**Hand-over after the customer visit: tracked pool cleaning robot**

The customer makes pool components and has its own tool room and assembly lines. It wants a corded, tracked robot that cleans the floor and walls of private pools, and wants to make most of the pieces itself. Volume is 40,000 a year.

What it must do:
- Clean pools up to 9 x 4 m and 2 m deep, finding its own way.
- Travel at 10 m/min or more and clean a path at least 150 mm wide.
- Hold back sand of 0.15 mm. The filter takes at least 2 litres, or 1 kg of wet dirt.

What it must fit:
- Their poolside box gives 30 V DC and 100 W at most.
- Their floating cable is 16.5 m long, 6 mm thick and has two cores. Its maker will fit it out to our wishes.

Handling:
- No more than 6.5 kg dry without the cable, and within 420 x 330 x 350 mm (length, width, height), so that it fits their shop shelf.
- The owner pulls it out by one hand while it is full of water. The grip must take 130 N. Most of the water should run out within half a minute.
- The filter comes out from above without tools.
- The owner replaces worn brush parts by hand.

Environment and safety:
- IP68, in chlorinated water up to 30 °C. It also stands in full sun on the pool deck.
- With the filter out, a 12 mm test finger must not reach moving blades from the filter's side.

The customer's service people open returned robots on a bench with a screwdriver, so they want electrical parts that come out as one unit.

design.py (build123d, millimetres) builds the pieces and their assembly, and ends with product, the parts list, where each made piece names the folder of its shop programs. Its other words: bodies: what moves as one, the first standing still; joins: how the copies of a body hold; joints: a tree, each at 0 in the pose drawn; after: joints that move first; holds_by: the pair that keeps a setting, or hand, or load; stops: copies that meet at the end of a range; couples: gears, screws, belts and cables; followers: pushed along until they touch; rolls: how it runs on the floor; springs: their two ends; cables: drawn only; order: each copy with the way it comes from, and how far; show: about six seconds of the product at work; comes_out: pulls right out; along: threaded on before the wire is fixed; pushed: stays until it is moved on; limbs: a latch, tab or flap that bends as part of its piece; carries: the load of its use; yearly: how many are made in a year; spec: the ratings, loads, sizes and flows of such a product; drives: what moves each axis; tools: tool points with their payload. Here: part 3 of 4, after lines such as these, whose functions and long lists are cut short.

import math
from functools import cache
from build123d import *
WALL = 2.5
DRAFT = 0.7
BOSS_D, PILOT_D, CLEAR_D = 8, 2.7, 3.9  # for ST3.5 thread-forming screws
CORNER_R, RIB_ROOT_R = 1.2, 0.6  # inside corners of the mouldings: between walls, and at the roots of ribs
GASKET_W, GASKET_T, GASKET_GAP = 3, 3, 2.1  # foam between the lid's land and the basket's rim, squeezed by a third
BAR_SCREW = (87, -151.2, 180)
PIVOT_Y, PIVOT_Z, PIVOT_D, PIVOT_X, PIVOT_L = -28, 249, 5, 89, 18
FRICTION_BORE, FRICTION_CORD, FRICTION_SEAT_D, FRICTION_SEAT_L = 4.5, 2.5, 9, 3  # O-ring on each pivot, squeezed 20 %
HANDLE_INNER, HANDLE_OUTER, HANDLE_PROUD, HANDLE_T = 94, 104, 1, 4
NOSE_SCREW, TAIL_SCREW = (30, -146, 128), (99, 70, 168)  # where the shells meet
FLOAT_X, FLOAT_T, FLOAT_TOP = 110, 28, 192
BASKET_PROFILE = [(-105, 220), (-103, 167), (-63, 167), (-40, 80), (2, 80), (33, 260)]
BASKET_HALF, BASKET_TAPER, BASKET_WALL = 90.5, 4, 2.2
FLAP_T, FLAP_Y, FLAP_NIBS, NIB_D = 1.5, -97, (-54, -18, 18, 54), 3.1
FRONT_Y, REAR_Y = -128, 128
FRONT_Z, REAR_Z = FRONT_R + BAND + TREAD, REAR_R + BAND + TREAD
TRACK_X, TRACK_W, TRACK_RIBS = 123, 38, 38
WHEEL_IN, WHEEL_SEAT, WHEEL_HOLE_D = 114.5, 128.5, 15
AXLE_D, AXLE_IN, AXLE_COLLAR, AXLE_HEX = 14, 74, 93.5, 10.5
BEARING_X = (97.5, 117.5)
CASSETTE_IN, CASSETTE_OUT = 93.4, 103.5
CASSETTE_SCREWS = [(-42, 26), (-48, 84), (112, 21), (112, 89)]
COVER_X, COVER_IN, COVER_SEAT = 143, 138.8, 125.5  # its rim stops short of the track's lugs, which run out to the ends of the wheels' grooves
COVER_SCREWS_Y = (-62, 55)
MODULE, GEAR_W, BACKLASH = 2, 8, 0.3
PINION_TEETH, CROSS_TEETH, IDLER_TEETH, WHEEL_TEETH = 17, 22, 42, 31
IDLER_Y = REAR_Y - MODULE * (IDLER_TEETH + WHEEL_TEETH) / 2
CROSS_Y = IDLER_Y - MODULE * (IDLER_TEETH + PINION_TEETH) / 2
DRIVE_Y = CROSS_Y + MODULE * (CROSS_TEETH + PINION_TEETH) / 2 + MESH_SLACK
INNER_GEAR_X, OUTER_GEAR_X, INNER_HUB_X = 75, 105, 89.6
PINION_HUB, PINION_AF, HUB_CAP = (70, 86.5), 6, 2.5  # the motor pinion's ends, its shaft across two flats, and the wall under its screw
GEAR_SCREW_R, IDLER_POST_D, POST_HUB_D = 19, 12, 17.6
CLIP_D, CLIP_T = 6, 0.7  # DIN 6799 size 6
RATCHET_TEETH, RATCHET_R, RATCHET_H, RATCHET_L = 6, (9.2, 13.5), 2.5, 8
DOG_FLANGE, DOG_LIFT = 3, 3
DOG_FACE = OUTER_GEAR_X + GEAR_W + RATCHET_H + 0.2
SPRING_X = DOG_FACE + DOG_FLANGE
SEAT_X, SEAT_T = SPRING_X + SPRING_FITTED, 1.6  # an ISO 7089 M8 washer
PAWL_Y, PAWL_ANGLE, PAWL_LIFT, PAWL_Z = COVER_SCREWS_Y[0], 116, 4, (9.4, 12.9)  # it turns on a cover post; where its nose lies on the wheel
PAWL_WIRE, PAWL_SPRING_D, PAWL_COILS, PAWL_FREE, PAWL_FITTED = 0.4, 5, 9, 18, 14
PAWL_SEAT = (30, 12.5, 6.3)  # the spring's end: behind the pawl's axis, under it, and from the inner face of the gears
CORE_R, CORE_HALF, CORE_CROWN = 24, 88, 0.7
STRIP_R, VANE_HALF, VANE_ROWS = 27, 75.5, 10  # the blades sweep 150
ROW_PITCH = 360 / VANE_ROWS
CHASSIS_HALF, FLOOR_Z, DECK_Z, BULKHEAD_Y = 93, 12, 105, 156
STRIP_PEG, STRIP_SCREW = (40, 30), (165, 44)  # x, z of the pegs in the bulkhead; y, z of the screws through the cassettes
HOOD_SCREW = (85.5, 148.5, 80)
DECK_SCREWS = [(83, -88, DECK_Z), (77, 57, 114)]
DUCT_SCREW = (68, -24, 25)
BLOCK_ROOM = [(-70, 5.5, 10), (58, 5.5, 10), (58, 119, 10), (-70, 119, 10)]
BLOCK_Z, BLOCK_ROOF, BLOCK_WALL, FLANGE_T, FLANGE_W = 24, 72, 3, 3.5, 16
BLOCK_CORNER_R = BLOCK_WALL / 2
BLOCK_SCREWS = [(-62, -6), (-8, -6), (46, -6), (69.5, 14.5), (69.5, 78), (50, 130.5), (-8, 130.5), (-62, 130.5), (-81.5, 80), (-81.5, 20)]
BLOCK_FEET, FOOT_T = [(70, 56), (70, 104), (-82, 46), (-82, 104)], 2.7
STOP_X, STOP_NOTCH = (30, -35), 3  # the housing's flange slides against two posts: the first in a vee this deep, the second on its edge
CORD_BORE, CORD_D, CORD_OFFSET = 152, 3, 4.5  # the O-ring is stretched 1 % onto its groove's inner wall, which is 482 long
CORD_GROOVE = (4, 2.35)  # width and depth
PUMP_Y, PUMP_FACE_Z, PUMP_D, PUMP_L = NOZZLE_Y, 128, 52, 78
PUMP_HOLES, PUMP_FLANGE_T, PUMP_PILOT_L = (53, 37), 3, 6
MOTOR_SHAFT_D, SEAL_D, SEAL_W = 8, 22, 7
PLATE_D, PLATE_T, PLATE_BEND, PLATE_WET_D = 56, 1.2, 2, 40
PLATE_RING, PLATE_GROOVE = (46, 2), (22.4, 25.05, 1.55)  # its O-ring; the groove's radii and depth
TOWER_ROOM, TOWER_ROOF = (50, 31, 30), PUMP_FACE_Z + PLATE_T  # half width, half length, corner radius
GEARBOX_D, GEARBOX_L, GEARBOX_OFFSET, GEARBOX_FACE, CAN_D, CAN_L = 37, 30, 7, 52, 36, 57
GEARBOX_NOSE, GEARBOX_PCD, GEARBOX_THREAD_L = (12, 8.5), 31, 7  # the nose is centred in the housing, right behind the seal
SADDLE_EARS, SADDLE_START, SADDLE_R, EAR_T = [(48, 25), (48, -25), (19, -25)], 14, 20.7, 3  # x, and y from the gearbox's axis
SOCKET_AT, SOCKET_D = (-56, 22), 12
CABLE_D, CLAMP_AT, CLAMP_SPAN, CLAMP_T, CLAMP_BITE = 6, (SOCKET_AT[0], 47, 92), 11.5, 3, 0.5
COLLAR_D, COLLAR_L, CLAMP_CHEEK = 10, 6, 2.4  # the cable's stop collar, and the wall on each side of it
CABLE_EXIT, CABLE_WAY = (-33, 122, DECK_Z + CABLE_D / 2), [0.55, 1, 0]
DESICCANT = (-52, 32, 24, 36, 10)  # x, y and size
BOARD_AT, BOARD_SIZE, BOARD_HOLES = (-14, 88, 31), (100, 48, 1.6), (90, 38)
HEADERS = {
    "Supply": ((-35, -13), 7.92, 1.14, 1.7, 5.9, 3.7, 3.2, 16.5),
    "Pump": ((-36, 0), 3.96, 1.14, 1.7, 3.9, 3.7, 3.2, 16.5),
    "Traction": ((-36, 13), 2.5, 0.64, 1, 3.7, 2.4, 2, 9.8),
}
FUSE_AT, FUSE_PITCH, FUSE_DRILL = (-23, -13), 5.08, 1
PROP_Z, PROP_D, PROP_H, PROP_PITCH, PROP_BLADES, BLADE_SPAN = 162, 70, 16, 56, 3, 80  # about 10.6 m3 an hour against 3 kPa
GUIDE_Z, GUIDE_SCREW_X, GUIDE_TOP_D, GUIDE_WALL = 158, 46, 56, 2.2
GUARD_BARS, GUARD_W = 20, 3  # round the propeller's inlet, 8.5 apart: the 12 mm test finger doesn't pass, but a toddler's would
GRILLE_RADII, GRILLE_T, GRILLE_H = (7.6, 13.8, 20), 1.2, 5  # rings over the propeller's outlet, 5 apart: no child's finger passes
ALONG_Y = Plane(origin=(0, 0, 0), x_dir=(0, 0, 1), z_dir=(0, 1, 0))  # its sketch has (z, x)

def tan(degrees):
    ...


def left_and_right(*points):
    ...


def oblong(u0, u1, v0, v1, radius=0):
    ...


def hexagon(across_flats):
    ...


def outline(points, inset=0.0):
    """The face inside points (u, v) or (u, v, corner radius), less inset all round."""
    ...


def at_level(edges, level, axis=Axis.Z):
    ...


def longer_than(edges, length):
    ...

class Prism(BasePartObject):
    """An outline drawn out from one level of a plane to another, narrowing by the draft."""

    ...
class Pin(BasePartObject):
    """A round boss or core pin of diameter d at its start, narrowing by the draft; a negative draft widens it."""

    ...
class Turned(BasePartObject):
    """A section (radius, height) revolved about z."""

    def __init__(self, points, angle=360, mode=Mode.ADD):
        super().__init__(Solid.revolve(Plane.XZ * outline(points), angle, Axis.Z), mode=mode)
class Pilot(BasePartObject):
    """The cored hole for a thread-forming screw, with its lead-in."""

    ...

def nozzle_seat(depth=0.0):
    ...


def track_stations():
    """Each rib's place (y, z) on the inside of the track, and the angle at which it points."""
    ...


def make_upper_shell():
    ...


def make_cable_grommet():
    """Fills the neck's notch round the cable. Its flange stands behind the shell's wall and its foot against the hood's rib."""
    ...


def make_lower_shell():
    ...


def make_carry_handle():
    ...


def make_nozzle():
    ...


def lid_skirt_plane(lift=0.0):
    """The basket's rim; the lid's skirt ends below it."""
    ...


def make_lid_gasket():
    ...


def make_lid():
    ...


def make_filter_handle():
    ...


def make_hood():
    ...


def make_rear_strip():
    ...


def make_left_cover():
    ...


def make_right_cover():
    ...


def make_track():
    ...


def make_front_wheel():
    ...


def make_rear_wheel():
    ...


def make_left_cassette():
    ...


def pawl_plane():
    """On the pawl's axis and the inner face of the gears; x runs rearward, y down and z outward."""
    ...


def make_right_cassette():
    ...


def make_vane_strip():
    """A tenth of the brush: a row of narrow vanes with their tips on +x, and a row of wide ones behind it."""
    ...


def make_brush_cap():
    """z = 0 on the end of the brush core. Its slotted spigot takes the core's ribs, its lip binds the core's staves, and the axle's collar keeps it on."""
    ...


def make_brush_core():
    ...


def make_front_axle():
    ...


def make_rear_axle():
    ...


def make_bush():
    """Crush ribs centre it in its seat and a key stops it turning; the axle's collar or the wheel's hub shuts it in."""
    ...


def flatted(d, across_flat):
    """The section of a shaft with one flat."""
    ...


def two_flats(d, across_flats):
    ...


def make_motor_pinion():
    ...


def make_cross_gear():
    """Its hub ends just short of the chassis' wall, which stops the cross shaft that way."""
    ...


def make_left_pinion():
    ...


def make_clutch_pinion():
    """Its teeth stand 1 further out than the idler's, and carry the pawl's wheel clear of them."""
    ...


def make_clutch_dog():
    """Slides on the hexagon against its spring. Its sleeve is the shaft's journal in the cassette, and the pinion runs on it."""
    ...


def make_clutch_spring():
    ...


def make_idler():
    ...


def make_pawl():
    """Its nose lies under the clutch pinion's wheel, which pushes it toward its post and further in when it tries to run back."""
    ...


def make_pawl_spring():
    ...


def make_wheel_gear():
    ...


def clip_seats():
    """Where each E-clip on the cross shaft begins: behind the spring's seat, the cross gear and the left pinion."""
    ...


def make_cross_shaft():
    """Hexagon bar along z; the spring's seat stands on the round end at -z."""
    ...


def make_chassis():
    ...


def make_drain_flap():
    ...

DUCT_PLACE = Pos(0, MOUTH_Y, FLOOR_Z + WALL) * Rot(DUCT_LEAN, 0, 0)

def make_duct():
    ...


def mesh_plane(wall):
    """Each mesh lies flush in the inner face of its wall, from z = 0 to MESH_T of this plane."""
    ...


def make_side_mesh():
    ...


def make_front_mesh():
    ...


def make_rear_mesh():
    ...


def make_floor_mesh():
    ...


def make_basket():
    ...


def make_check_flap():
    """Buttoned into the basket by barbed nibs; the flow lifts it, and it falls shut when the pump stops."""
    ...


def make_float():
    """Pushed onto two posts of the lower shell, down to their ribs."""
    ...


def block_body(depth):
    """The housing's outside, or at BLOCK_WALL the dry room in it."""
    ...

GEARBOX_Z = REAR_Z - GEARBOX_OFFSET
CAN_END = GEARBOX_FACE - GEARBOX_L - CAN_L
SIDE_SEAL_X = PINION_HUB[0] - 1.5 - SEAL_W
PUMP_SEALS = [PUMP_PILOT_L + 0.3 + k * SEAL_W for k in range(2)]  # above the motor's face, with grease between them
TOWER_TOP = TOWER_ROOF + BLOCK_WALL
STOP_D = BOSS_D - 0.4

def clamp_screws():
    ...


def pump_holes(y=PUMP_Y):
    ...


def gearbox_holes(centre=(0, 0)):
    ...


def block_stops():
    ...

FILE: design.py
def make_motor_housing():
    roof, flange, edge = BLOCK_ROOF + 1, BLOCK_Z + FLANGE_T, BLOCK_ROOM[0][1] - FLANGE_W
    inner, outer, depth = PLATE_GROOVE
    with BuildPart() as bosses:
        for x, y in SADDLE_EARS:
            Pin(BOSS_D - 0.4, GEARBOX_Z, roof + 4, (x, DRIVE_Y + y), -0.5)
            if y < 0:
                Prism(oblong(x - 1, x + 1, BLOCK_ROOM[0][1] - 1, DRIVE_Y + y), roof, GEARBOX_Z + 2, 0.5)
        for at in pump_holes():  # these pads centre the heat plate
            Pin(BOSS_D, PUMP_FACE_Z, TOWER_ROOF + 1, at, -DRAFT)
        add(block_body(BLOCK_WALL / 2), mode=Mode.INTERSECT)
    with BuildPart() as housing:
        add(block_body(0))
        Prism(BLOCK_ROOM, BLOCK_Z, flange, 1, -FLANGE_W)
        fillet(at_level(housing.edges(Select.NEW), flange), BLOCK_CORNER_R)
        Prism([(STOP_X[0], edge + STOP_NOTCH), *((STOP_X[0] + side * (STOP_NOTCH + 1), edge - 1) for side in (1, -1))], BLOCK_Z, flange, -1, mode=Mode.SUBTRACT)
        for x, y in BLOCK_FEET:
            Prism(oblong(x - math.copysign(4, x), x + math.copysign(8, x), y - 4, y + 4, 3.5), BLOCK_Z + FOOT_T, flange + 1, mode=Mode.SUBTRACT)
            Pin(CLEAR_D, BLOCK_Z - 1, flange + 1, (x, y), 0, mode=Mode.SUBTRACT)
        Pin(SEAL_D + 5.6, SIDE_SEAL_X + SEAL_W, BLOCK_ROOM[1][0], (DRIVE_Y, REAR_Z), -DRAFT, Plane.YZ)
        fillet(housing.edges(Select.NEW), CORNER_R)
        for at in clamp_screws():
            Pin(BOSS_D - 0.4, CLAMP_AT[2], roof - 2, at, -DRAFT)
        add(block_body(BLOCK_WALL), mode=Mode.SUBTRACT)
        add(bosses.part)
        for at in BLOCK_SCREWS:
            Pin(BOSS_D - 0.4, BLOCK_Z + 12.3, BLOCK_Z + 1, at, -DRAFT)
            Pilot(BLOCK_Z, BLOCK_Z + 10.7, at)
        for at in left_and_right((GUIDE_SCREW_X, PUMP_Y)):
            Pin(BOSS_D - 0.4, GUIDE_Z, TOWER_ROOF + 1, at, -DRAFT)
            Pilot(GUIDE_Z, GUIDE_Z - 11.5, at)
            Pin(4, TOWER_ROOF - 1, GUIDE_Z - 14, at, mode=Mode.SUBTRACT)
        for x, y in SADDLE_EARS:
            Pilot(GEARBOX_Z, BLOCK_ROOF - 1, (x, DRIVE_Y + y))
        for at in pump_holes():
            Pin(BOSS_D - 0.4, PUMP_FACE_Z + 13, TOWER_ROOF + 1, at, -DRAFT)
            Pilot(PUMP_FACE_Z, PUMP_FACE_Z + 10.8, at)
        with Locations((0, PUMP_Y, TOWER_ROOF)):  # the heat plate's window, and its O-ring's groove under a bead
            Turned([(inner - 2, 1), (outer + 2, 1), (outer + 2, BLOCK_WALL), (outer + 0.8, BLOCK_WALL + 1), (inner - 0.8, BLOCK_WALL + 1), (inner - 2, BLOCK_WALL)])
            Turned(oblong(inner, outer, 0, depth), mode=Mode.SUBTRACT)
            Pin(PLATE_WET_D, -1, BLOCK_WALL + 1, draft=-3, mode=Mode.SUBTRACT)
        x, y, z = CLAMP_AT  # the cable's cradle: a wall on each side of its stop collar
        for side in (1, -1):
            near = y + side * (COLLAR_L / 2 + 0.15)
            Prism(oblong(x - CLAMP_SPAN, x + CLAMP_SPAN, near, near + side * CLAMP_CHEEK), z, roof, -0.5)
        Pin(CABLE_D, y - 7, y + 7, (z + CLAMP_BITE, x), 0, ALONG_Y, Mode.SUBTRACT)
        for at in clamp_screws():
            Pilot(z, BLOCK_ROOF + BLOCK_WALL, at)
        at, mouth = (DRIVE_Y, REAR_Z), SIDE_SEAL_X + SEAL_W  # seat for an 8 x 22 x 7 shaft seal
        Pin(SEAL_D, mouth, SIDE_SEAL_X, at, 0, Plane.YZ, Mode.SUBTRACT)
        Pin(SEAL_D + 1.2, mouth, mouth - 1.2, at, 30, Plane.YZ, Mode.SUBTRACT)
        Pin(GEARBOX_NOSE[0] + 0.1, SIDE_SEAL_X - 6, mouth, at, 0, Plane.YZ, Mode.SUBTRACT)
        Pin(SOCKET_D + 0.2, BLOCK_ROOF - 1, BLOCK_ROOF + 4, SOCKET_AT, 0, mode=Mode.SUBTRACT)  # for an M12 panel socket
    return housing.part


def plate_section(depth):
    """Radius and height from the rim to the axis, along the heat plate's dry face or depth nearer to the water."""
    bore, top = SEAL_D / 2 + depth, PUMP_SEALS[-1] + SEAL_W + PLATE_BEND + depth
    return [(PLATE_D / 2, depth), (bore, depth, PLATE_BEND + PLATE_T - depth), (bore, top, PLATE_BEND + depth), (0, top)]


def make_heat_plate():
    """z = 0 on the pump motor's face. Its cup is the seat of two 8 x 22 x 7 shaft seals and of the motor's pilot."""
    with BuildPart() as plate:
        Turned([*plate_section(0), *plate_section(PLATE_T)[::-1]])
        Pin(MOTOR_SHAFT_D + 1, 0, 30, draft=0, mode=Mode.SUBTRACT)
    return plate.part


def make_housing_cover():
    under, (width, depth) = BLOCK_Z - BLOCK_WALL, CORD_GROOVE
    with BuildPart() as bead:
        Prism(BLOCK_ROOM, under + 1, under - 2, 1, -CORD_OFFSET - 3.2)
        Prism(BLOCK_ROOM, under + 1, under - 3, -1, 3.2 - CORD_OFFSET, mode=Mode.SUBTRACT)
        for x in (-38, -6, 26):
            Prism(oblong(x - 0.9, x + 0.9, 2, 122), under + 1, under - 3, DRAFT)
    with BuildPart() as lip:
        Prism(BLOCK_ROOM, BLOCK_Z - 1, BLOCK_Z + 2, 8, 0.1)
        Prism(BLOCK_ROOM, BLOCK_Z - 1, BLOCK_Z + 3, -1, 2, mode=Mode.SUBTRACT)
    with BuildPart() as pocket:  # grips the bag of desiccant
        x, y, across_bag, along_bag, height = DESICCANT
        bag = oblong(x - across_bag / 2, x + across_bag / 2, y - along_bag / 2, y + along_bag / 2, 3)
        Prism(bag, BLOCK_Z - 1, BLOCK_Z + height - 1, DRAFT, -1.3)
        Prism(bag, BLOCK_Z - 1, BLOCK_Z + height, -DRAFT, 0.5, mode=Mode.SUBTRACT)
    with BuildPart() as groove:
        Prism(BLOCK_ROOM, BLOCK_Z - depth, BLOCK_Z + 1, inset=-CORD_OFFSET - width / 2)
        Prism(BLOCK_ROOM, BLOCK_Z - depth, BLOCK_Z + 1, inset=width / 2 - CORD_OFFSET, mode=Mode.SUBTRACT)
    with BuildPart() as cover:
        Prism(BLOCK_ROOM, BLOCK_Z, under, 1, -FLANGE_W)
        add([bead.part, lip.part, pocket.part])
        add(groove.part, mode=Mode.SUBTRACT)
        for at in BLOCK_SCREWS + BLOCK_FEET:
            Pin(CLEAR_D, under - 1, BLOCK_Z + 1, at, 0, mode=Mode.SUBTRACT)
        for at in block_stops():  # only the housing touches them
            Pin(STOP_D + 2, under - 1, BLOCK_Z + 1, at, 0, mode=Mode.SUBTRACT)
        for at in board_holes():
            Pin(6, BOARD_AT[2], BLOCK_Z - 1, at, -DRAFT)
            Pilot(BOARD_AT[2], under + 1.5, at, 2.2)
    return cover.part


def make_saddle():
    """A socket that is screwed to the gearbox's face and takes its torque; y = z = 0 on the gearbox's axis and the faces of the ears."""
    with BuildPart() as saddle:
        Pin(2 * SADDLE_R, SADDLE_START, GEARBOX_FACE + WALL, draft=0, plane=Plane.YZ)
        for x, y in SADDLE_EARS:
            tip, root = y + math.copysign(3.7, y), math.copysign(SADDLE_R - 2, y)
            Prism([(x - 4.5, root), (x + 4.5, root), (x + 4.5, tip, 3.5), (x - 4.5, tip, 3.5)], 0, -EAR_T, DRAFT)
            Pin(CLEAR_D, -EAR_T - 1, 1, (x, y), 0, mode=Mode.SUBTRACT)
        Pin(GEARBOX_D + 0.1, GEARBOX_FACE, SADDLE_START - 1, draft=-0.55, plane=Plane.YZ, mode=Mode.SUBTRACT)
        for d, at in [(GEARBOX_NOSE[0] + 0.1, (0, GEARBOX_OFFSET)), *((3.3, at) for at in gearbox_holes())]:
            Pin(d, GEARBOX_FACE - 1, GEARBOX_FACE + WALL + 1, at, 0, Plane.YZ, Mode.SUBTRACT)
    return saddle.part


def make_cable_clamp():
    """Shuts the cable's stop collar in, which takes the pull when the robot is drawn to the pool's edge."""
    pocket, half = COLLAR_L / 2 + 0.15, COLLAR_L / 2 + 0.15 + CLAMP_CHEEK
    with BuildPart() as room:
        Pin(COLLAR_D + 0.4, -half, half, draft=0, plane=ALONG_Y)
        Prism(oblong(-COLLAR_D, COLLAR_D, -pocket, pocket), COLLAR_D / 2 + 1, -1, -DRAFT, mode=Mode.INTERSECT)
    with BuildPart() as clamp:
        Pin(COLLAR_D + 2 * WALL, -half - 1, half + 1, draft=0, plane=ALONG_Y)
        Prism(oblong(-CLAMP_SPAN - 5, CLAMP_SPAN + 5, -half - 1, half + 1), 0, CLAMP_T)
        Pin(CABLE_D, -half - 2, half + 2, (-CLAMP_BITE, 0), 0, ALONG_Y, Mode.SUBTRACT)
        add(room.part, mode=Mode.SUBTRACT)
        Prism(oblong(-CLAMP_SPAN - 4.5, CLAMP_SPAN + 4.5, -half, half, 3.5), 0, COLLAR_D, DRAFT, mode=Mode.INTERSECT)
        with GridLocations(2 * CLAMP_SPAN, 0, 2, 1):
            Pin(CLEAR_D, -1, CLAMP_T + 1, draft=0, mode=Mode.SUBTRACT)
    return clamp.part


def board_holes(origin=BOARD_AT):
    return [(origin[0] + i * BOARD_HOLES[0] / 2, origin[1] + j * BOARD_HOLES[1] / 2) for i in (-1, 1) for j in (-1, 1)]


def make_board():
    with BuildPart() as board:
        with BuildSketch():
            Rectangle(*BOARD_SIZE[:2])
            with Locations(*board_holes((0, 0))):
                Circle(1.6, mode=Mode.SUBTRACT)
            for at, pitch, drill in [(FUSE_AT, FUSE_PITCH, FUSE_DRILL), *((row[0], row[1], row[3]) for row in HEADERS.values())]:
                with Locations(at), GridLocations(pitch, 0, 2, 1):
                    Circle(drill / 2, mode=Mode.SUBTRACT)
        extrude(amount=BOARD_SIZE[2])
    return board.part


def blade_level(angle):
    """A left-hand helix: it pumps upward when it turns the way that tightens its screw."""
    return PROP_H / 2 - PROP_PITCH * angle / 360


def make_propeller():
    tip = PROP_D / 2
    with BuildPart() as blade:
        for share, reach in ((-0.5, 0.7), (-0.36, 0.92), (-0.18, 0.99), (0, 1), (0.18, 0.99), (0.36, 0.92), (0.5, 0.7)):
            angle = share * BLADE_SPAN
            with BuildSketch(Plane.XZ.rotated((0, 0, angle))):
                z = blade_level(angle)
                add(outline([(5.5, z - 1.5), (reach * tip, z - 0.8), (reach * tip, z + 0.8), (5.5, z + 1.5)]))
        loft()
    with BuildPart() as propeller:
        Pin(13.4, 0, PROP_H)
        with PolarLocations(0, PROP_BLADES):
            add(blade.part)
        loft([flatted(6.35, 5.35), Pos(0, 0, PROP_H - 2.5) * flatted(6.02, 5.02)], ruled=True, mode=Mode.SUBTRACT)
        Pin(3.3, 0, PROP_H + 1, draft=0, mode=Mode.SUBTRACT)
    return propeller.part


GUIDE_THROAT = 68  # height at which the stator vanes end


def guide_section(depth):
    """Radius and height, up the wall of the flow guide."""
    bore, top = PROP_D / 2 + 1 + GUIDE_WALL - depth, GUIDE_TOP_D / 2 - depth
    return [(bore + 0.3, -depth / 20), (bore, 26), (top + 0.45, GUIDE_THROAT), (top + depth * 0.45, 125 + depth)]


def guide_body(depth):
    run = guide_section(depth)
    return Turned([(0, run[0][1]), *run, (0, run[-1][1])], mode=Mode.PRIVATE)


def make_flow_guide():
    mouth = guide_section(0)[0][0]
    with BuildPart() as vanes:
        with PolarLocations(0, 2, 45, 180):
            Prism(oblong(-42, 42, -1.1, 1.1), GUIDE_THROAT, 30, 0.5)
        fillet(vanes.edges().sort_by_distance((0, 0, 50))[:4], RIB_ROOT_R)
        add(guide_body(GUIDE_WALL / 2), mode=Mode.INTERSECT)
    with BuildPart() as guide:
        add(guide_body(0))
        Prism(oblong(-GUIDE_SCREW_X - 5, GUIDE_SCREW_X + 5, -7, 7, 4), 0, WALL)
        add(guide_body(GUIDE_WALL), mode=Mode.SUBTRACT)
        add(vanes.part)
        fillet(longer_than(guide.edges(Select.NEW), 10), RIB_ROOT_R)
        low, slope = GUIDE_THROAT - GRILLE_H, GRILLE_H * tan(1)
        for r in GRILLE_RADII:  # the grille's rings lie in the top of the vanes
            Turned([(r, GUIDE_THROAT), (r + GRILLE_T, GUIDE_THROAT), (r + GRILLE_T - slope, low), (r + slope, low)])
        with PolarLocations(mouth, GUARD_BARS, 180 / GUARD_BARS):  # the guard reaches down to the tower's roof
            Prism(oblong(0.1 - GUIDE_WALL, -0.1, -GUARD_W / 2, GUARD_W / 2), 0.5, TOWER_TOP + 0.8 - GUIDE_Z, 0.55)
        with GridLocations(2 * GUIDE_SCREW_X, 0, 2, 1):
            Pin(CLEAR_D, -1, WALL + 1, draft=0, mode=Mode.SUBTRACT)
        split(bisect_by=Plane(Pos(0, -PUMP_Y, -GUIDE_Z) * nozzle_seat().location), keep=Keep.BOTTOM)
    return guide.part


# Bought parts


def make_pump_stator():
    """z = 0 on its flange."""
    (wide, long), pilot = PUMP_HOLES, SEAL_D / 2 - 0.05
    with BuildPart() as stator:
        Turned([(0, -PUMP_L - 4), (10, -PUMP_L - 4), (10, -PUMP_L), (PUMP_D / 2, -PUMP_L, 2), (PUMP_D / 2, 0), (pilot, 0), (pilot, PUMP_PILOT_L), (0, PUMP_PILOT_L)])
        Prism(oblong(-wide / 2 - 5, wide / 2 + 5, -long / 2 - 5, long / 2 + 5, 5), -PUMP_FLANGE_T, 0)
        with Locations(*pump_holes(0)):
            Pin(CLEAR_D, -PUMP_FLANGE_T - 1, 1, draft=0, mode=Mode.SUBTRACT)
        Pin(MOTOR_SHAFT_D + 0.05, PUMP_PILOT_L + 1, -PUMP_L, draft=0, mode=Mode.SUBTRACT)
    return stator.part


PUMP_TIP = PROP_Z + PROP_H - 2.8 - PUMP_FACE_Z


def make_pump_rotor():
    with BuildPart() as rotor:
        Pin(MOTOR_SHAFT_D, 0.1 - PUMP_L, PROP_Z - PUMP_FACE_Z, draft=0)
        extrude(flatted(6, 5), amount=PUMP_TIP, dir=(0, 0, 1))
        Pin(3, PUMP_TIP, PUMP_TIP - 8, draft=0, mode=Mode.SUBTRACT)
    return rotor.part


def make_gearmotor_case():
    """z = 0 on the gearbox's face and on its output shaft, which lies off the middle."""
    centre, end = (0, -GEARBOX_OFFSET), -GEARBOX_L - CAN_L
    with BuildPart() as case:
        Pin(GEARBOX_D, 0, -GEARBOX_L, centre, 0)
        Pin(CAN_D, -GEARBOX_L, end, centre, 0)
        Pin(13, end, end - 3, centre, 0)
        Pin(GEARBOX_NOSE[0], 0, GEARBOX_NOSE[1], draft=0)
        chamfer(case.faces().sort_by(Axis.Z)[-1].edges(), 0.5)
        with Locations(*gearbox_holes(centre)):
            Pin(3, 0, -GEARBOX_THREAD_L, draft=0, mode=Mode.SUBTRACT)
        with Locations(centre), GridLocations(24, 0, 2, 1):  # solder tags
            Prism(oblong(-0.4, 0.4, -2, 2), end, end - 4)
        Pin(MOTOR_SHAFT_D + 0.05, GEARBOX_NOSE[1] + 1, -20, draft=0, mode=Mode.SUBTRACT)
    return case.part


GEARMOTOR_TIP = PINION_HUB[1] - HUB_CAP - 0.3 - GEARBOX_FACE


def make_gearmotor_shaft():
    with BuildPart() as shaft:
        Pin(MOTOR_SHAFT_D, -19.9, PINION_HUB[0] - GEARBOX_FACE, draft=0)
        extrude(two_flats(MOTOR_SHAFT_D, PINION_AF), amount=GEARMOTOR_TIP, dir=(0, 0, 1))
        Pin(3, GEARMOTOR_TIP, GEARMOTOR_TIP - 8, draft=0, mode=Mode.SUBTRACT)
    return shaft.part


def make_shaft_seal():
    bore, r = MOTOR_SHAFT_D / 2, SEAL_D / 2 + 0.15
    with BuildPart() as seal:
        Turned([(r - 0.4, 0), (r, 0.6), (r, SEAL_W), (r - 1.6, SEAL_W), (r - 1.6, 1.8), (bore + 2.4, 1.8), (bore + 2.4, 5.8), (bore + 0.8, 5.8), (bore - 0.15, 4.6), (bore + 0.8, 2.4), (bore - 0.1, 0.8), (bore + 0.8, 0)])
    return seal.part


def make_housing_ring():
    with BuildPart() as ring:
        path = outline(BLOCK_ROOM, (CORD_GROOVE[0] - CORD_D) / 2 - CORD_OFFSET).outer_wire()
        with BuildSketch(Plane(path @ 0, z_dir=path % 0)):
            Circle(CORD_D / 2)
        sweep(path=path)
    return ring.part


def make_socket():
    """z = 0 on the housing's roof."""
    with BuildPart() as socket:
        r = SOCKET_D / 2
        Turned([(0, -10), (r, -10), (r, 0), (8.5, 0), (8.5, 3), (r, 3), (r, 10.5), (r - 0.5, 11), (0, 11)])
        with GridLocations(5, 0, 2, 1):
            Pin(1.6, -10, -13, draft=0)
    return socket.part


def make_socket_nut():
    with BuildPart() as nut:
        Prism(hexagon(18), 0, 6)
        Pin(SOCKET_D, 0, 6, draft=0, mode=Mode.SUBTRACT)
    return nut.part


def make_cable_plug():  # drawn in one with the ring that screws it on
    height = CLAMP_AT[2] - BLOCK_ROOF - BLOCK_WALL
    with BuildPart() as plug:
        Turned([(0, 3), (8.5, 3), (8.5, 12), (7, 13), (7, height + 5, 3), (0, height + 5)])
        Pin(9.6, 0, 14, (height, 0), 3, ALONG_Y)
        Pin(SOCKET_D, 2, 11.6, draft=0, mode=Mode.SUBTRACT)
    return plug.part


def make_cable_collar():
    with BuildPart() as collar:
        Turned(oblong(CABLE_D / 2, COLLAR_D / 2, -COLLAR_L / 2, COLLAR_L / 2))
    return collar.part


def o_ring(bore, cord):
    with BuildPart() as ring:
        Torus((bore + cord) / 2, cord / 2)
    return ring.part


def make_friction_ring():
    return o_ring(FRICTION_BORE, FRICTION_CORD)


def make_plate_ring():
    return o_ring(*PLATE_RING)


def header(name):
    _, pitch, pin, _, wide, deep, base, top = HEADERS[name]
    with BuildPart() as body:
        Prism(oblong(-wide, wide, -deep, deep + 1.1), 0, base)
        Prism(oblong(-2.5, 2.5, deep + 0.1, deep + 1.1), base, 0.6 * top)  # keyed latch
        with GridLocations(pitch, 0, 2, 1):
            Prism(oblong(-pin / 2, pin / 2, -pin / 2, pin / 2), -3.4, 0.66 * top)
    return body.part


def lead_plug(name):
    _, pitch, pin, _, wide, deep, base, top = HEADERS[name]
    with BuildPart() as plug:
        Prism(oblong(-wide, wide, -deep, deep), base, top)
        with GridLocations(pitch, 0, 2, 1):
            Prism(oblong(-pin / 2, pin / 2, -pin / 2, pin / 2), 0, 0.67 * top, inset=0.02, mode=Mode.SUBTRACT)
    return plug.part


def make_supply_header():
    return header("Supply")


def make_pump_header():
    return header("Pump")


def make_traction_header():
    return header("Traction")


def make_supply_plug():
    return lead_plug("Supply")


def make_pump_plug():
    return lead_plug("Pump")


def make_traction_plug():
    return lead_plug("Traction")


def make_desiccant():
    with BuildPart() as bag:
        Box(*DESICCANT[2:], align=(Align.CENTER, Align.CENTER, Align.MIN))
        fillet(bag.edges(), 3)
    return bag.part


def pan_screw(d, length, head_d, head_h, point):
    with BuildPart() as screw:
        Turned([(0, -length), (d / 2 - 0.4 * point, -length), (d / 2, point - length), (d / 2, 0), (head_d / 2, 0), (head_d / 2, 0.58 * head_h), (0.34 * head_d, head_h), (0, head_h)])
        with PolarLocations(0, 2, 0, 180):
            Prism(oblong(-d / 2, d / 2, -0.4, 0.4), head_h, 0.45 * head_h, mode=Mode.SUBTRACT)
    return screw.part


def make_screw():
    return pan_screw(3.5, 13, 6.6, 2.9, 2.8)


def make_board_screw():
    return pan_screw(2.9, 9.5, 5.5, 2.4, 2.3)


def make_shaft_screw():
    return pan_screw(3, 8, 5.6, 2.4, 0.4)


def make_washer():
    with BuildPart() as washer:
        Turned([(1.6, 0), (3.5, 0), (3.5, 0.5), (1.6, 0.5)])
    return washer.part


def make_spring_seat():
    with BuildPart() as washer:
        Turned(oblong(4.2, 8, 0, SEAT_T))
    return washer.part


def make_e_clip():
    with BuildPart() as clip:
        with BuildSketch():
            Circle(6)
            Circle(CLIP_D / 2, mode=Mode.SUBTRACT)
            add(outline([(0, -2.6), (7, -2.9), (7, 2.9), (0, 2.6)]), mode=Mode.SUBTRACT)
        extrude(amount=CLIP_T)
    return clip.part


def make_pivot_pin():
    r = PIVOT_D / 2
    with BuildPart() as pin:
        Turned([(0, 0), (r - 0.4, 0), (r, 0.4), (r, PIVOT_L - 0.4), (r - 0.4, PIVOT_L), (0, PIVOT_L)])
    return pin.part


# Where the pieces stand

SIDES = (1, -1)
UP, DOWN, FORWARD, REARWARD, LEFTWARD, RIGHTWARD = [0, 0, 1], [0, 0, -1], [0, -1, 0], [0, 1, 0], [1, 0, 0], [-1, 0, 0]


def on_x(x, y, z, turn=0.0, side=1):
    """A place on a cross axis: the piece's z points out to that side."""
    return Pos(side * x, y, z) * Rot(turn, 0, 0) * Location(Plane((0, 0, 0), x_dir=(0, 1, 0), z_dir=(side, 0, 0)))


def facing(point, way):
    return Location(Plane(point, z_dir=way))


def gear_ahead(teeth, turn, teeth_ahead):
    """How a gear is turned to mesh with the one behind it."""
    return ((180 - turn) * teeth - 180) / teeth_ahead


def gear_behind(teeth, turn, teeth_behind):
    return 180 - (180 + turn * teeth) / teeth_behind


FRONT_TURN, REAR_TURN = min(track_stations())[2], max(track_stations())[2]  # a groove of each wheel lies on a lug
BRUSH_TURN = FRONT_TURN + 60
IDLER_TURN = gear_ahead(WHEEL_TEETH, REAR_TURN, IDLER_TEETH)
CROSS_TURN = gear_ahead(IDLER_TEETH, IDLER_TURN, PINION_TEETH)
DRIVE_TURN = gear_behind(CROSS_TEETH, CROSS_TURN, PINION_TEETH)
AXLES = [(y, z, turn, side) for y, z, turn in ((FRONT_Y, FRONT_Z, FRONT_TURN), (REAR_Y, REAR_Z, REAR_TURN)) for side in SIDES]
BOARD_TOP = BOARD_AT[2] + BOARD_SIZE[2]
HEADER_AT = {name: (BOARD_AT[0] + row[0][0], BOARD_AT[1] + row[0][1], BOARD_TOP) for name, row in HEADERS.items()}
STRIP_TURNS = [BRUSH_TURN + (k + 0.5) * ROW_PITCH for k in range(VANE_ROWS)]
PAWL_SPRING_ENDS = [pawl_plane().from_local_coords(Vector(PAWL_SEAT) + (0, along, 0)) for along in (0, PAWL_FITTED)]
FLAP_Z = BASKET_PROFILE[1][1] + BASKET_WALL
ROOF_TOP = BLOCK_ROOF + BLOCK_WALL
SHAFT_TIPS = [Pos(0, PUMP_Y, PROP_Z + PROP_H), on_x(PINION_HUB[1], DRIVE_Y, REAR_Z, DRIVE_TURN)]

SCREW_PLACES = {
    "pump": [facing((*at, PUMP_FACE_Z - PUMP_FLANGE_T), DOWN) for at in pump_holes()],
    "saddle": [facing((x, DRIVE_Y + y, GEARBOX_Z - EAR_T), DOWN) for x, y in SADDLE_EARS],
    "housing": [facing((x, y, BLOCK_Z - BLOCK_WALL), DOWN) for x, y in BLOCK_SCREWS],
    "guide": [facing(at, UP) for at in left_and_right((GUIDE_SCREW_X, PUMP_Y, GUIDE_Z + WALL))],
    "clamp": [facing((*at, CLAMP_AT[2] + CLAMP_T), UP) for at in clamp_screws()],
    "duct": [facing((x, y, z + WALL), UP) for x, y, z in left_and_right(DUCT_SCREW)],
    "block": [facing((x, y, BLOCK_Z + FOOT_T), UP) for x, y in BLOCK_FEET],
    "left cassette": [on_x(CASSETTE_OUT, *at) for at in [*CASSETTE_SCREWS, STRIP_SCREW]],
    "right cassette": [on_x(CASSETTE_OUT, *at, side=-1) for at in [*CASSETTE_SCREWS, STRIP_SCREW]],
    **{
        name: [on_x(OUTER_GEAR_X + GEAR_W - WALL, REAR_Y, REAR_Z, REAR_TURN + 120 * k, side) * facing((GEAR_SCREW_R, 0, 0), DOWN) for k in range(3)]
        for name, side in (("left gear", 1), ("right gear", -1))
    },
    "wheel": [on_x(WHEEL_SEAT + WALL, *axle) for axle in AXLES],
    "left cover": [on_x(COVER_SEAT + WALL, y, REAR_Z) for y in COVER_SCREWS_Y],
    "right cover": [on_x(COVER_SEAT + WALL, y, REAR_Z, side=-1) for y in COVER_SCREWS_Y],
    "hood": [facing((x, y, z - WALL), DOWN) for x, y, z in left_and_right(HOOD_SCREW)],
    "carry handle": [facing((x, y + WALL + 0.06, z), REARWARD) for x, y, z in left_and_right(BAR_SCREW)],
    "nose": [facing((x, y, z - WALL), DOWN) for x, y, z in left_and_right(NOSE_SCREW)],
    "tail": [facing((x, y, z + WALL), UP) for x, y, z in left_and_right(TAIL_SCREW)],
    "deck": [facing((x, y, z + WALL), UP) for x, y, z in left_and_right(*DECK_SCREWS)],
}


def screws(*groups):
    owners = [group for group, places in SCREW_PLACES.items() for _ in places]
    return [f"Screw-{k}" for k, group in enumerate(owners, 1) if group in groups]


def copies(name, *numbers):
    return [f"{name}-{k}" for k in numbers]


if __name__ == "__main__":
    track, front_wheel, rear_wheel, front_axle, rear_axle = make_track(), make_front_wheel(), make_rear_wheel(), make_front_axle(), make_rear_axle()
    idler, wheel_gear, side_mesh, foam, bush = make_idler(), make_wheel_gear(), make_side_mesh(), make_float(), make_bush()
    screw, board_screw, shaft_screw, washer, e_clip = make_screw(), make_board_screw(), make_shaft_screw(), make_washer(), make_e_clip()
    brush_cap, vane_strip, seal = make_brush_cap(), make_vane_strip(), make_shaft_seal()
    pivot_pin, friction_ring = make_pivot_pin(), make_friction_ring()
    assembly = Compound(children=[
        make_chassis(),  # Chassis-1
        make_hood(),  # Hood-1
        make_rear_strip(),  # Rear strip-1
        Location(Plane((0, BULKHEAD_Y + FLAP_T, STRIP_PEG[1]), x_dir=LEFTWARD, z_dir=FORWARD)) * make_drain_flap(),  # Drain flap-1
        DUCT_PLACE * make_duct(),  # Duct-1
        make_lower_shell(),  # Lower shell-1
        make_upper_shell(),  # Upper shell-1
        make_carry_handle(),  # Carry handle-1
        make_nozzle(),  # Nozzle-1
        *[Pos(side * FLOAT_X, 0, 0) * foam for side in SIDES],  # Float
        make_lid(),  # Lid-1
        lid_skirt_plane(GASKET_GAP).offset(-GASKET_T).location * make_lid_gasket(),  # Lid gasket-1
        make_filter_handle(),  # Filter handle-1
        *[on_x(PIVOT_X, PIVOT_Y, PIVOT_Z, side=side) * pivot_pin for side in SIDES],  # Pivot pin
        *[on_x(HANDLE_OUTER - FRICTION_SEAT_L + FRICTION_CORD / 2, PIVOT_Y, PIVOT_Z, side=side) * friction_ring for side in SIDES],  # Friction ring
        make_basket(),  # Basket-1
        *[mesh_plane(wall).location * side_mesh for wall in ("left", "right")],  # Side mesh
        mesh_plane("front").location * make_front_mesh(),  # Front mesh-1
        mesh_plane("rear").location * make_rear_mesh(),  # Rear mesh-1
        mesh_plane("floor").location * make_floor_mesh(),  # Floor mesh-1
        Pos(0, FLAP_Y, FLAP_Z) * make_check_flap(),  # Check flap-1
        make_left_cassette(),  # Left cassette-1
        make_right_cassette(),  # Right cassette-1
        make_left_cover(),  # Left cover-1
        make_right_cover(),  # Right cover-1
        *[Pos(side * TRACK_X, 0, 0) * track for side in SIDES],  # Track
        *[on_x(WHEEL_SEAT, *at) * front_wheel for at in AXLES[:2]],  # Front wheel
        *[on_x(WHEEL_SEAT, *at) * rear_wheel for at in AXLES[2:]],  # Rear wheel
        *[on_x(AXLE_COLLAR, *at) * front_axle for at in AXLES[:2]],  # Front axle
        *[on_x(AXLE_COLLAR, *at) * rear_axle for at in AXLES[2:]],  # Rear axle
        *[on_x(BEARING_X[1], y, z, 0, side) * bush for y, z, _, side in AXLES] + [on_x(-BEARING_X[0], y, z, 0, -side) * bush for y, z, _, side in AXLES],  # Bush
        *[on_x(OUTER_GEAR_X, *at) * wheel_gear for at in AXLES[2:]],  # Wheel gear
        *[on_x(OUTER_GEAR_X, IDLER_Y, REAR_Z, IDLER_TURN, side) * idler for side in SIDES],  # Idler
        on_x(0, CROSS_Y, REAR_Z, CROSS_TURN) * make_cross_shaft(),  # Cross shaft-1
        on_x(INNER_GEAR_X, CROSS_Y, REAR_Z, CROSS_TURN) * make_cross_gear(),  # Cross gear-1
        on_x(OUTER_GEAR_X, CROSS_Y, REAR_Z, CROSS_TURN) * make_left_pinion(),  # Left pinion-1
        on_x(OUTER_GEAR_X, CROSS_Y, REAR_Z, CROSS_TURN, -1) * make_clutch_dog(),  # Clutch dog-1
        on_x(OUTER_GEAR_X, CROSS_Y, REAR_Z, CROSS_TURN, -1) * make_clutch_pinion(),  # Clutch pinion-1
        on_x(SPRING_X, CROSS_Y, REAR_Z, side=-1) * make_clutch_spring(),  # Clutch spring-1
        on_x(SEAT_X, CROSS_Y, REAR_Z, side=-1) * make_spring_seat(),  # Spring seat-1
        pawl_plane().location * make_pawl(),  # Pawl-1
        facing(PAWL_SPRING_ENDS[0], DOWN) * make_pawl_spring(),  # Pawl spring-1
        *[on_x(x, CROSS_Y, REAR_Z, -90) * e_clip for x in clip_seats()],  # E-clip
        on_x(0, FRONT_Y, FRONT_Z, BRUSH_TURN) * make_brush_core(),  # Brush core-1

        *[on_x(0, FRONT_Y, FRONT_Z, turn) * vane_strip for turn in STRIP_TURNS],  # Vane strip
        *[on_x(CORE_HALF, FRONT_Y, FRONT_Z, BRUSH_TURN, side) * brush_cap for side in SIDES],  # Brush cap
        make_motor_housing(),  # Motor housing-1
        make_housing_cover(),  # Housing cover-1
        Pos(0, 0, BLOCK_Z - CORD_GROOVE[1] / 2) * make_housing_ring(),  # Housing ring-1
        Pos(0, PUMP_Y, PUMP_FACE_Z) * make_pump_stator(),  # Pump stator-1
        Pos(0, PUMP_Y, PUMP_FACE_Z) * make_pump_rotor(),  # Pump rotor-1
        Pos(0, PUMP_Y, PUMP_FACE_Z) * make_heat_plate(),  # Heat plate-1
        Pos(0, PUMP_Y, TOWER_ROOF + PLATE_GROOVE[2] / 2) * make_plate_ring(),  # Plate ring-1
        *[Pos(0, PUMP_Y, PUMP_FACE_Z + z) * seal for z in PUMP_SEALS] + [on_x(SIDE_SEAL_X, DRIVE_Y, REAR_Z) * seal],  # Shaft seal
        on_x(GEARBOX_FACE, DRIVE_Y, REAR_Z) * make_gearmotor_case(),  # Gearmotor case-1
        on_x(GEARBOX_FACE, DRIVE_Y, REAR_Z, DRIVE_TURN) * make_gearmotor_shaft(),  # Gearmotor shaft-1
        on_x(INNER_GEAR_X, DRIVE_Y, REAR_Z, DRIVE_TURN) * make_motor_pinion(),  # Motor pinion-1
        Pos(0, DRIVE_Y, GEARBOX_Z) * make_saddle(),  # Saddle-1
        *[on_x(GEARBOX_FACE + WALL, *at) * shaft_screw for at in gearbox_holes((DRIVE_Y, GEARBOX_Z))],  # Gearbox screw
        Pos(0, PUMP_Y, PROP_Z) * make_propeller(),  # Propeller-1
        *[tip * washer for tip in SHAFT_TIPS],  # Washer
        *[tip * Pos(0, 0, 0.5) * shaft_screw for tip in SHAFT_TIPS],  # Shaft screw
        Pos(0, PUMP_Y, GUIDE_Z) * make_flow_guide(),  # Flow guide-1
        Pos(BOARD_AT) * make_board(),  # Board-1
        *[Pos(x, y, BOARD_TOP) * board_screw for x, y in board_holes()],  # Board screw
        Pos(HEADER_AT["Supply"]) * make_supply_header(),  # Supply header-1
        Pos(HEADER_AT["Supply"]) * make_supply_plug(),  # Supply plug-1
        Pos(HEADER_AT["Pump"]) * make_pump_header(),  # Pump header-1
        Pos(HEADER_AT["Pump"]) * make_pump_plug(),  # Pump plug-1
        Pos(HEADER_AT["Traction"]) * make_traction_header(),  # Traction header-1
        Pos(HEADER_AT["Traction"]) * make_traction_plug(),  # Traction plug-1
        Pos(*DESICCANT[:2], BLOCK_Z) * make_desiccant(),  # Desiccant-1
        Pos(*SOCKET_AT, ROOF_TOP) * make_socket(),  # Socket-1
        Pos(*SOCKET_AT, BLOCK_ROOF - 6) * make_socket_nut(),  # Socket nut-1
        Pos(*SOCKET_AT, ROOF_TOP) * make_cable_plug(),  # Cable plug-1
        facing(CLAMP_AT, REARWARD) * make_cable_collar(),  # Cable collar-1
        Pos(CLAMP_AT) * make_cable_clamp(),  # Cable clamp-1
        make_cable_grommet(),  # Cable grommet-1
        *[place * screw for places in SCREW_PLACES.values() for place in places],  # Screw
    ])


def made(names, material, finish, **more):
    return {name: {"folder": name.lower().replace(" ", "_"), "material": material, "finish": finish, **more} for name in names}


def bought(name, material, finish, **more):
    return {"bought": name, "material": material, "finish": finish, **more}


def hinge(name, at, axis=LEFTWARD):
    return {"name": name, "type": "hinge", "on": "frame", "moves": name, "at": list(at), "axis": axis}


def thread(male, d, pitch, start, end, at=(0, 0)):
    return {"male": male, "d": d, "pitch": pitch, "from": [*at, start], "to": [*at, end]}


def gears(follower, driver, between, teeth):
    return {"follows": follower, "drive": driver, "ratio": -teeth[1] / teeth[0], "between": between}


def put(names, way, travel):
    return {"put": names if isinstance(names, list) else [names], "from": way, "travel": travel}


def cable(d, finish, *points):
    return {"d": d, "finish": finish, "through": [["frame", list(at), way] for at, way in points]}


def plug_top(name, pole):
    (x, y, z), (_, pitch, *_, top) = HEADER_AT[name], HEADERS[name]
    return x + pole * pitch / 2, y, z + top


def side_drive(side, name, first):
    """Building one cassette aside, and its track with both wheels. first: the number of its front axle and wheel."""
    out, inward = [side, 0, 0], [-side, 0, 0]
    return [
        {"group": f"{name} cassette", "steps": [
            {"put": [f"{name.title()} cassette-1"]},
            put(copies("Bush", first, first + 2), out, 15),
            put(copies("Bush", first + 4, first + 6), inward, 20),
            put([f"Front axle-{first}", f"Rear axle-{first}"], inward, 40),
        ]},
        {"group": f"{name} track", "steps": [  # the wheels go into the slack loop, and are then drawn apart to the axles' distance
            {"put": [f"Rear wheel-{first}"]},
            put(f"Wheel gear-{first}", inward, 15),
            put(screws(f"{name} gear"), inward, 20),
            put(f"Track-{first}", inward, 45),
            put(f"Front wheel-{first}", out, 45),
        ]},
    ]


def side_finish(side, name, first):
    out = [side, 0, 0]
    return [
        put(f"@{name} track", out, 45),
        put(screws("wheel")[first - 1 :: 2], out, 30),
        put(f"{name.title()} cover-1", out, 25),
        put(screws(f"{name} cover"), out, 30),
    ]


BLUE, BLACK, GREY, DARK_GREY, WHITE = "#4a77a8 plastic", "black plastic", "#a9aeae plastic", "#55595a plastic", "white plastic"
STAINLESS = ("stainless steel 316", "stainless steel")
PUMP_MOTOR = "brushed DC motor 30 V 60 W 2800 rpm, 52 x 78 mm, ball bearings, thermal protector, 8 mm stainless shaft, hard-chromed and ground"
GEARMOTOR = "brushed DC gear motor 30 V 15 W, 37 mm, 40:1, 90 rpm, 8 mm stainless shaft with two flats, hard-chromed and ground"
STRIPS = copies("Vane strip", *range(1, VANE_ROWS + 1))
MESHES = [*copies("Side mesh", 1, 2), "Front mesh-1", "Rear mesh-1", "Floor mesh-1"]
LEAD_D, POLES = 1.6, ((-1, BLACK), (1, "red plastic"))
RUN, CLICKS = 780, 4
CLICK = 360 / RATCHET_TEETH * CROSS_TEETH / PINION_TEETH
MM_A_DEGREE = math.radians(REAR_Z) * PINION_TEETH / CROSS_TEETH * PINION_TEETH / WHEEL_TEETH

product = {
    "name": "Tracked pool cleaning robot",
    "yearly": 40000,
    "pieces": {
        **made(["Upper shell", "Lower shell", "Nozzle"], "ASA", BLUE),
        **made(["Carry handle"], "ASA", "#3c5a85 plastic"),
        **made(["Left cover", "Right cover"], "ASA", GREY),
        **made(["Lid"], "PC", "clear"),
        **made(["Filter handle"], "PP-GF30", BLUE),
        **made(["Chassis", "Hood", "Rear strip", "Duct", "Flow guide", "Left cassette", "Right cassette"], "PP-GF30", BLACK),
        **made(["Motor housing", "Housing cover", "Propeller", "Saddle", "Cable clamp"], "PP-GF30", BLACK),
        **made(["Basket", "Brush cap"], "PP", BLACK),
        **made(["Brush core"], "acetal (POM)", BLACK),
        **made(["Front wheel", "Rear wheel"], "acetal (POM)", DARK_GREY),
        **made(["Motor pinion", "Cross gear", "Left pinion", "Clutch pinion", "Clutch dog", "Pawl", "Idler", "Wheel gear", "Bush"], "acetal (POM)", WHITE),
        **made(["Front axle", "Rear axle"], "PBT-GF30", BLACK),
        **made(["Track"], "TPU", "#323434 rubber"),
        **made(["Vane strip"], "TPE", GREY),
        **made(["Float"], "foam", WHITE),  # closed-cell
        **made(["Lid gasket"], "foam", DARK_GREY),  # closed-cell EPDM, self-adhesive
        **made(["Check flap", "Cable grommet"], "TPE", "black rubber"),
        **made(["Drain flap"], "rubber EPDM", "black rubber"),
        **made(["Side mesh", "Front mesh", "Rear mesh", "Floor mesh"], "fabric", WHITE),
        **made(["Cross shaft", "Clutch spring", "Pawl spring", "Heat plate"], *STAINLESS),
        **made(["Board"], "FR4", "green plastic"),
        "Pump stator": bought(PUMP_MOTOR, "steel", "zinc steel", grams=760),
        "Pump rotor": bought(PUMP_MOTOR, *STAINLESS, grams=45, threads=[thread(False, 3, 0.5, PUMP_TIP, PUMP_TIP - 8)]),
        "Gearmotor case": bought(GEARMOTOR, "steel", "zinc steel", grams=400, threads=[thread(False, 3, 0.5, 0, -GEARBOX_THREAD_L, at) for at in gearbox_holes((0, -GEARBOX_OFFSET))]),
        "Gearmotor shaft": bought(GEARMOTOR, *STAINLESS, grams=15, threads=[thread(False, 3, 0.5, GEARMOTOR_TIP, GEARMOTOR_TIP - 8)]),
        "Shaft seal": bought("double-lip shaft seal 8 x 22 x 7, NBR, stainless spring", "rubber NBR", "black rubber", grams=3),
        "Housing ring": bought(f"O-ring {CORD_BORE} x {CORD_D}, EPDM", "rubber EPDM", "black rubber", grams=4),
        "Plate ring": bought("ORING {}x{}".format(*PLATE_RING), "rubber EPDM", "black rubber"),
        "Socket": bought("keyed panel socket M12, 2 poles, 30 V 5 A, IP68, with its seals", "PBT-GF30", BLACK, grams=6, threads=[thread(True, SOCKET_D, 1.5, 0, -10), thread(True, SOCKET_D, 1, 3, 11)]),
        "Socket nut": bought("ISO4035 M12x1.5", *STAINLESS),
        "Cable plug": bought("keyed angled plug M12 of the 16.5 m floating cable with sealed in-line swivel, 2 poles, 5 A, IP68", "PBT-GF30", BLACK, grams=9, threads=[thread(False, SOCKET_D, 1, 3, 11.6)]),
        "Cable collar": bought("stop collar 10 x 6, moulded onto the floating cable by its maker", "PVC", BLACK, grams=0.5),
        "Friction ring": bought(f"ORING {FRICTION_BORE}x{FRICTION_CORD}", "rubber EPDM", "black rubber"),
        "Supply header": bought("JST B2P3-VH header, 10 A", "PA6", WHITE, grams=1),
        "Supply plug": bought("JST VHR-3N plug, 10 A", "PA6", WHITE, grams=1),
        "Pump header": bought("JST B2P-VH header, 10 A", "PA6", WHITE, grams=1),
        "Pump plug": bought("JST VHR-2N plug, 10 A", "PA6", WHITE, grams=1),
        "Traction header": bought("JST B2B-XH-A header, 3 A", "PA6", WHITE, grams=0.3),
        "Traction plug": bought("JST XHP-2 plug, 3 A", "PA6", WHITE, grams=0.3),
        "Desiccant": bought("fleece bag of silica gel, 5 g", "fabric", WHITE, grams=5),
        "Screw": bought("TAPPING 3.5x13", *STAINLESS),
        "Board screw": bought("TAPPING 2.9x9.5", *STAINLESS),
        "Shaft screw": bought("ISO7045 M3x8", *STAINLESS),  # with a locking patch
        "Gearbox screw": bought("ISO7045 M3x8", *STAINLESS),  # with a locking patch
        "Washer": bought("ISO7089 M3", *STAINLESS),
        "Spring seat": bought("ISO7089 M8", *STAINLESS),
        "E-clip": bought("DIN6799 6", *STAINLESS),
        "Pivot pin": bought(f"pin {PIVOT_D} x {PIVOT_L}, knurled at its outer end, stainless", *STAINLESS, grams=2.8),
    },
    "bodies": {
        "frame": ["Chassis-1"],
        "traction": ["Gearmotor shaft-1", "Motor pinion-1", "Washer-2", "Shaft screw-2"],
        "cross shaft": ["Cross shaft-1", "Cross gear-1", "Left pinion-1", "Clutch spring-1", "Spring seat-1", *copies("E-clip", 1, 2, 3)],
        "ratchet": ["Clutch dog-1"],
        "steering clutch": ["Clutch pinion-1"],
        "pawl": ["Pawl-1"],
        "left idler": ["Idler-1"],
        "right idler": ["Idler-2"],
        "left front wheel": ["Front wheel-1", "Front axle-1", screws("wheel")[0], "Brush core-1", *STRIPS, *copies("Brush cap", 1, 2)],
        "right front wheel": ["Front wheel-2", "Front axle-2", screws("wheel")[1]],
        "left rear wheel": ["Rear wheel-1", "Rear axle-1", screws("wheel")[2], "Wheel gear-1", *screws("left gear")],
        "right rear wheel": ["Rear wheel-2", "Rear axle-2", screws("wheel")[3], "Wheel gear-2", *screws("right gear")],
        "pump": ["Pump rotor-1", "Propeller-1", "Washer-1", "Shaft screw-1"],
        "basket": ["Basket-1", *MESHES, "Check flap-1", "Lid-1", "Lid gasket-1", *copies("Pivot pin", 1, 2)],
        "filter handle": ["Filter handle-1", *copies("Friction ring", 1, 2)],
    },
    "joins": [
        *[[name, "Heat plate-1", "press"] for name in copies("Shaft seal", 1, 2)],
        ["Shaft seal-3", "Motor housing-1", "press"],
        *[[name, "Lid-1", "press"] for name in copies("Pivot pin", 1, 2)],
        *[[name, "Lower shell-1", "press"] for name in copies("Float", 1, 2)],
        *[[name, "Brush core-1", "snap"] for name in STRIPS],
        *[[name, "Basket-1", "overmould"] for name in MESHES],
        *[[f"{name} header-1", "Board-1", "solder"] for name in HEADERS],
        *[[f"{name} plug-1", f"{name} header-1", "press"] for name in HEADERS],  # they latch as well
        *[[name, "Filter handle-1", "press"] for name in copies("Friction ring", 1, 2)],
        ["Check flap-1", "Basket-1", "snap"],
        ["Lid gasket-1", "Lid-1", "glue"],
        ["Nozzle-1", "Upper shell-1", "snap"],
        ["Lid-1", "Basket-1", "snap"],
        ["Desiccant-1", "Housing cover-1", "press"],
    ],
    "joints": [
        hinge("traction", (INNER_GEAR_X, DRIVE_Y, REAR_Z)),
        hinge("cross shaft", (0, CROSS_Y, REAR_Z)),
        {"name": "ratchet", "type": "slide", "on": "cross shaft", "moves": "ratchet", "at": [-DOG_FACE, CROSS_Y, REAR_Z], "axis": RIGHTWARD, "range": [0, DOG_LIFT]},
        hinge("steering clutch", (-OUTER_GEAR_X, CROSS_Y, REAR_Z)),
        {**hinge("pawl", (-OUTER_GEAR_X, PAWL_Y, REAR_Z), RIGHTWARD), "range": [0, PAWL_LIFT]},
        *[hinge(f"{name} {what}", (side * x, y, z)) for name, side in (("left", 1), ("right", -1)) for what, x, y, z in (
            ("idler", OUTER_GEAR_X, IDLER_Y, REAR_Z), ("rear wheel", TRACK_X, REAR_Y, REAR_Z), ("front wheel", TRACK_X, FRONT_Y, FRONT_Z))],
        hinge("pump", (0, PUMP_Y, PROP_Z), UP),
        {"name": "basket", "type": "slide", "on": "frame", "moves": "basket", "at": [0, PIVOT_Y, PIVOT_Z], "axis": UP, "range": [0, 200], "comes_out": True, "holds_by": "hand", "after": {"filter handle": 90}},  # the folded handle locks it
        {**hinge("filter handle", (0, PIVOT_Y, PIVOT_Z)), "on": "basket", "range": [0, 90], "holds_by": ["Friction ring-1", "Pivot pin-1"]},
    ],
    "stops": [
        {"joint": "ratchet", "at": 0, "between": ["Clutch dog-1", "Clutch pinion-1"]},
        {"joint": "ratchet", "at": DOG_LIFT, "between": ["Clutch dog-1", "Spring seat-1"]},
        {"joint": "pawl", "at": 0, "between": ["Pawl-1", "Clutch pinion-1"]},
        {"joint": "pawl", "at": PAWL_LIFT, "between": ["Pawl-1", "Right cassette-1"]},
    ],
    "springs": [
        {"copy": "Clutch spring-1", "from": ["ratchet", [-SPRING_X, CROSS_Y, REAR_Z]], "to": ["cross shaft", [-SEAT_X, CROSS_Y, REAR_Z]]},
        {"copy": "Pawl spring-1", "from": ["pawl", list(PAWL_SPRING_ENDS[0])], "to": ["frame", list(PAWL_SPRING_ENDS[1])]},
    ],
    "couples": [
        gears("cross shaft", "traction", ["Cross gear-1", "Motor pinion-1"], (CROSS_TEETH, PINION_TEETH)),
        gears("left idler", "cross shaft", ["Idler-1", "Left pinion-1"], (IDLER_TEETH, PINION_TEETH)),
        gears("right idler", "steering clutch", ["Idler-2", "Clutch pinion-1"], (IDLER_TEETH, PINION_TEETH)),
        *[couple for k, name in ((1, "left"), (2, "right")) for couple in (
            gears(f"{name} rear wheel", f"{name} idler", [f"Wheel gear-{k}", f"Idler-{k}"], (WHEEL_TEETH, IDLER_TEETH)),
            {"follows": f"{name} front wheel", "drive": f"{name} rear wheel", "between": [f"Front wheel-{k}", f"Rear wheel-{k}"], "belt": f"Track-{k}"})],
    ],
    "followers": [
        # The dog pushes the pinion forward only; backward it rides over the pinion's teeth, and the pawl holds the right track
        {"joint": "steering clutch", "between": ["Clutch pinion-1", "Clutch dog-1"], "pushed": True},
        {"joint": "ratchet", "between": ["Clutch dog-1", "Clutch pinion-1"], "toward": -1},
        {"joint": "pawl", "between": ["Pawl-1", "Clutch pinion-1"], "toward": -1},
    ],
    "limbs": [
        {"name": "check flap", "of": "Check flap-1", "box": [[-80, 3, -1], [80, 30, 3]], "at": [0, FLAP_Y + 3, FLAP_Z + FLAP_T / 2], "axis": LEFTWARD, "range": [0, 70]},
        {"name": "drain flap", "of": "Drain flap-1", "box": [[-80, 8, -1], [80, 45, 3]], "at": [0, BULKHEAD_Y + FLAP_T / 2, STRIP_PEG[1] + 8], "axis": RIGHTWARD, "range": [0, 15]},
    ],
    "rolls": {"along": FORWARD, "wheels": []},
    "drives": [
        {"joint": "traction", "by": ["Gearmotor case-1", "Gearmotor shaft-1"], "rated": 1.4, "peak": 2.4, "speed": 540},
        {"joint": "pump", "by": ["Pump stator-1", "Pump rotor-1"], "rated": 0.18, "peak": 0.25, "speed": 16800},
    ],
    "tools": [{"on": "Basket-1", "at": [0, -20, 120], "payload_kg": 1}],  # wet dirt
    # Supply: 30 V DC, 3.3 A at most, from the poolside box, whose key starts and stops the robot, by the floating
    #   cable, the sealed socket and J1 to the board's thermal fuse, which opens for good at 84 C: the box limits the
    #   current, so a fault shows as heat. The pump motor has a thermal protector of its own.
    # 5 V, 20 mA: the board's regulator, for the controller and the tilt sensor, which reads pitch and roll.
    # Pump motor, 1.9 A at work, to which the board holds it during a jam, 2.3 A rated, 3.2 A while it is ramped up alone: low-side MOSFET with flyback diode
    #   and shunt, J2, two leads of 0.75 mm2. Low current there means air, and stops both motors.
    # Traction motor, 0.7 A rated: H-bridge limited to 1.15 A, which is 2.4 N m and spares the gears, J3, two leads of 0.33 mm2.
    #   The controller reads the peaks on the bridge's shunt: a second at the limit means a jam, and it backs off or stops.
    # Each lead is 150 mm long or more and lies in a loop, so that it is plugged in while the cover lies beside the housing.
    # The robot turns to the left only, so the floating cable comes with a sealed swivel, 1.2 m from the robot, which lets the twist out.
    # The floating cable is drawn only as far as its grommet
    "cables": [
        cable(
            CABLE_D, "#4a77a8 rubber", ((SOCKET_AT[0], SOCKET_AT[1] + 14, CLAMP_AT[2]), REARWARD), ((CLAMP_AT[0], CLAMP_AT[1] + 6, CLAMP_AT[2]), REARWARD),
            ((-58, 82, 98), [0.05, 1, 0.4]), ((-46.5, 106, 106.5), [0.9, 1, 0.25]), (CABLE_EXIT, CABLE_WAY), (Vector(CABLE_EXIT) + Vector(CABLE_WAY) * 2, CABLE_WAY),
        ),
        *[cable(
            LEAD_D, colour, ((SOCKET_AT[0] + 2.5 * pole, SOCKET_AT[1], ROOF_TOP - 13), DOWN), ((-60 + 2 * pole, 34, 54), REARWARD), ((-64 + 1.5 * pole, 105, 53), REARWARD),
            ((-62 + 1.5 * pole, 112, 60), UP), ((-60 + 1.5 * pole, 105, 67), FORWARD), ((-52 + 4 * pole, 76, 60), [0.2, -0.3, -1]), (plug_top("Supply", pole), DOWN),
        ) for pole, colour in POLES],
        *[cable(
            LEAD_D, colour, (plug_top("Pump", pole), UP), ((-42 + 1.5 * pole, 80, 72), [0.1, -0.3, 1]), ((-40 + 1.5 * pole, 73, 104), UP), ((-39 + 1.5 * pole, 81, 113), REARWARD),
            ((-37 + 1.5 * pole, 89, 104), DOWN), ((-35 + pole, 86 - 4 * pole, 50), DOWN), ((-27, 83 - 5 * pole, 42), [1, -0.3, 0]), ((-19, PUMP_Y - 6 * pole, PUMP_FACE_Z - PUMP_L), UP),
        ) for pole, colour in POLES],
        *[cable(
            LEAD_D, colour, (plug_top("Traction", pole), UP), ((-32, 112 - 1.5 * pole, 60), LEFTWARD), ((-23, 113 - 1.5 * pole, 51), DOWN), ((-32, 114 - 1.5 * pole, 42), RIGHTWARD),
            ((-64 + 1.5 * pole, 98, 42), FORWARD), ((-60 + 4 * pole, 54 + 8 * pole, 44), FORWARD), ((CAN_END - 4, DRIVE_Y + 12 * pole, GEARBOX_Z), LEFTWARD),
        ) for pole, colour in POLES],
    ],
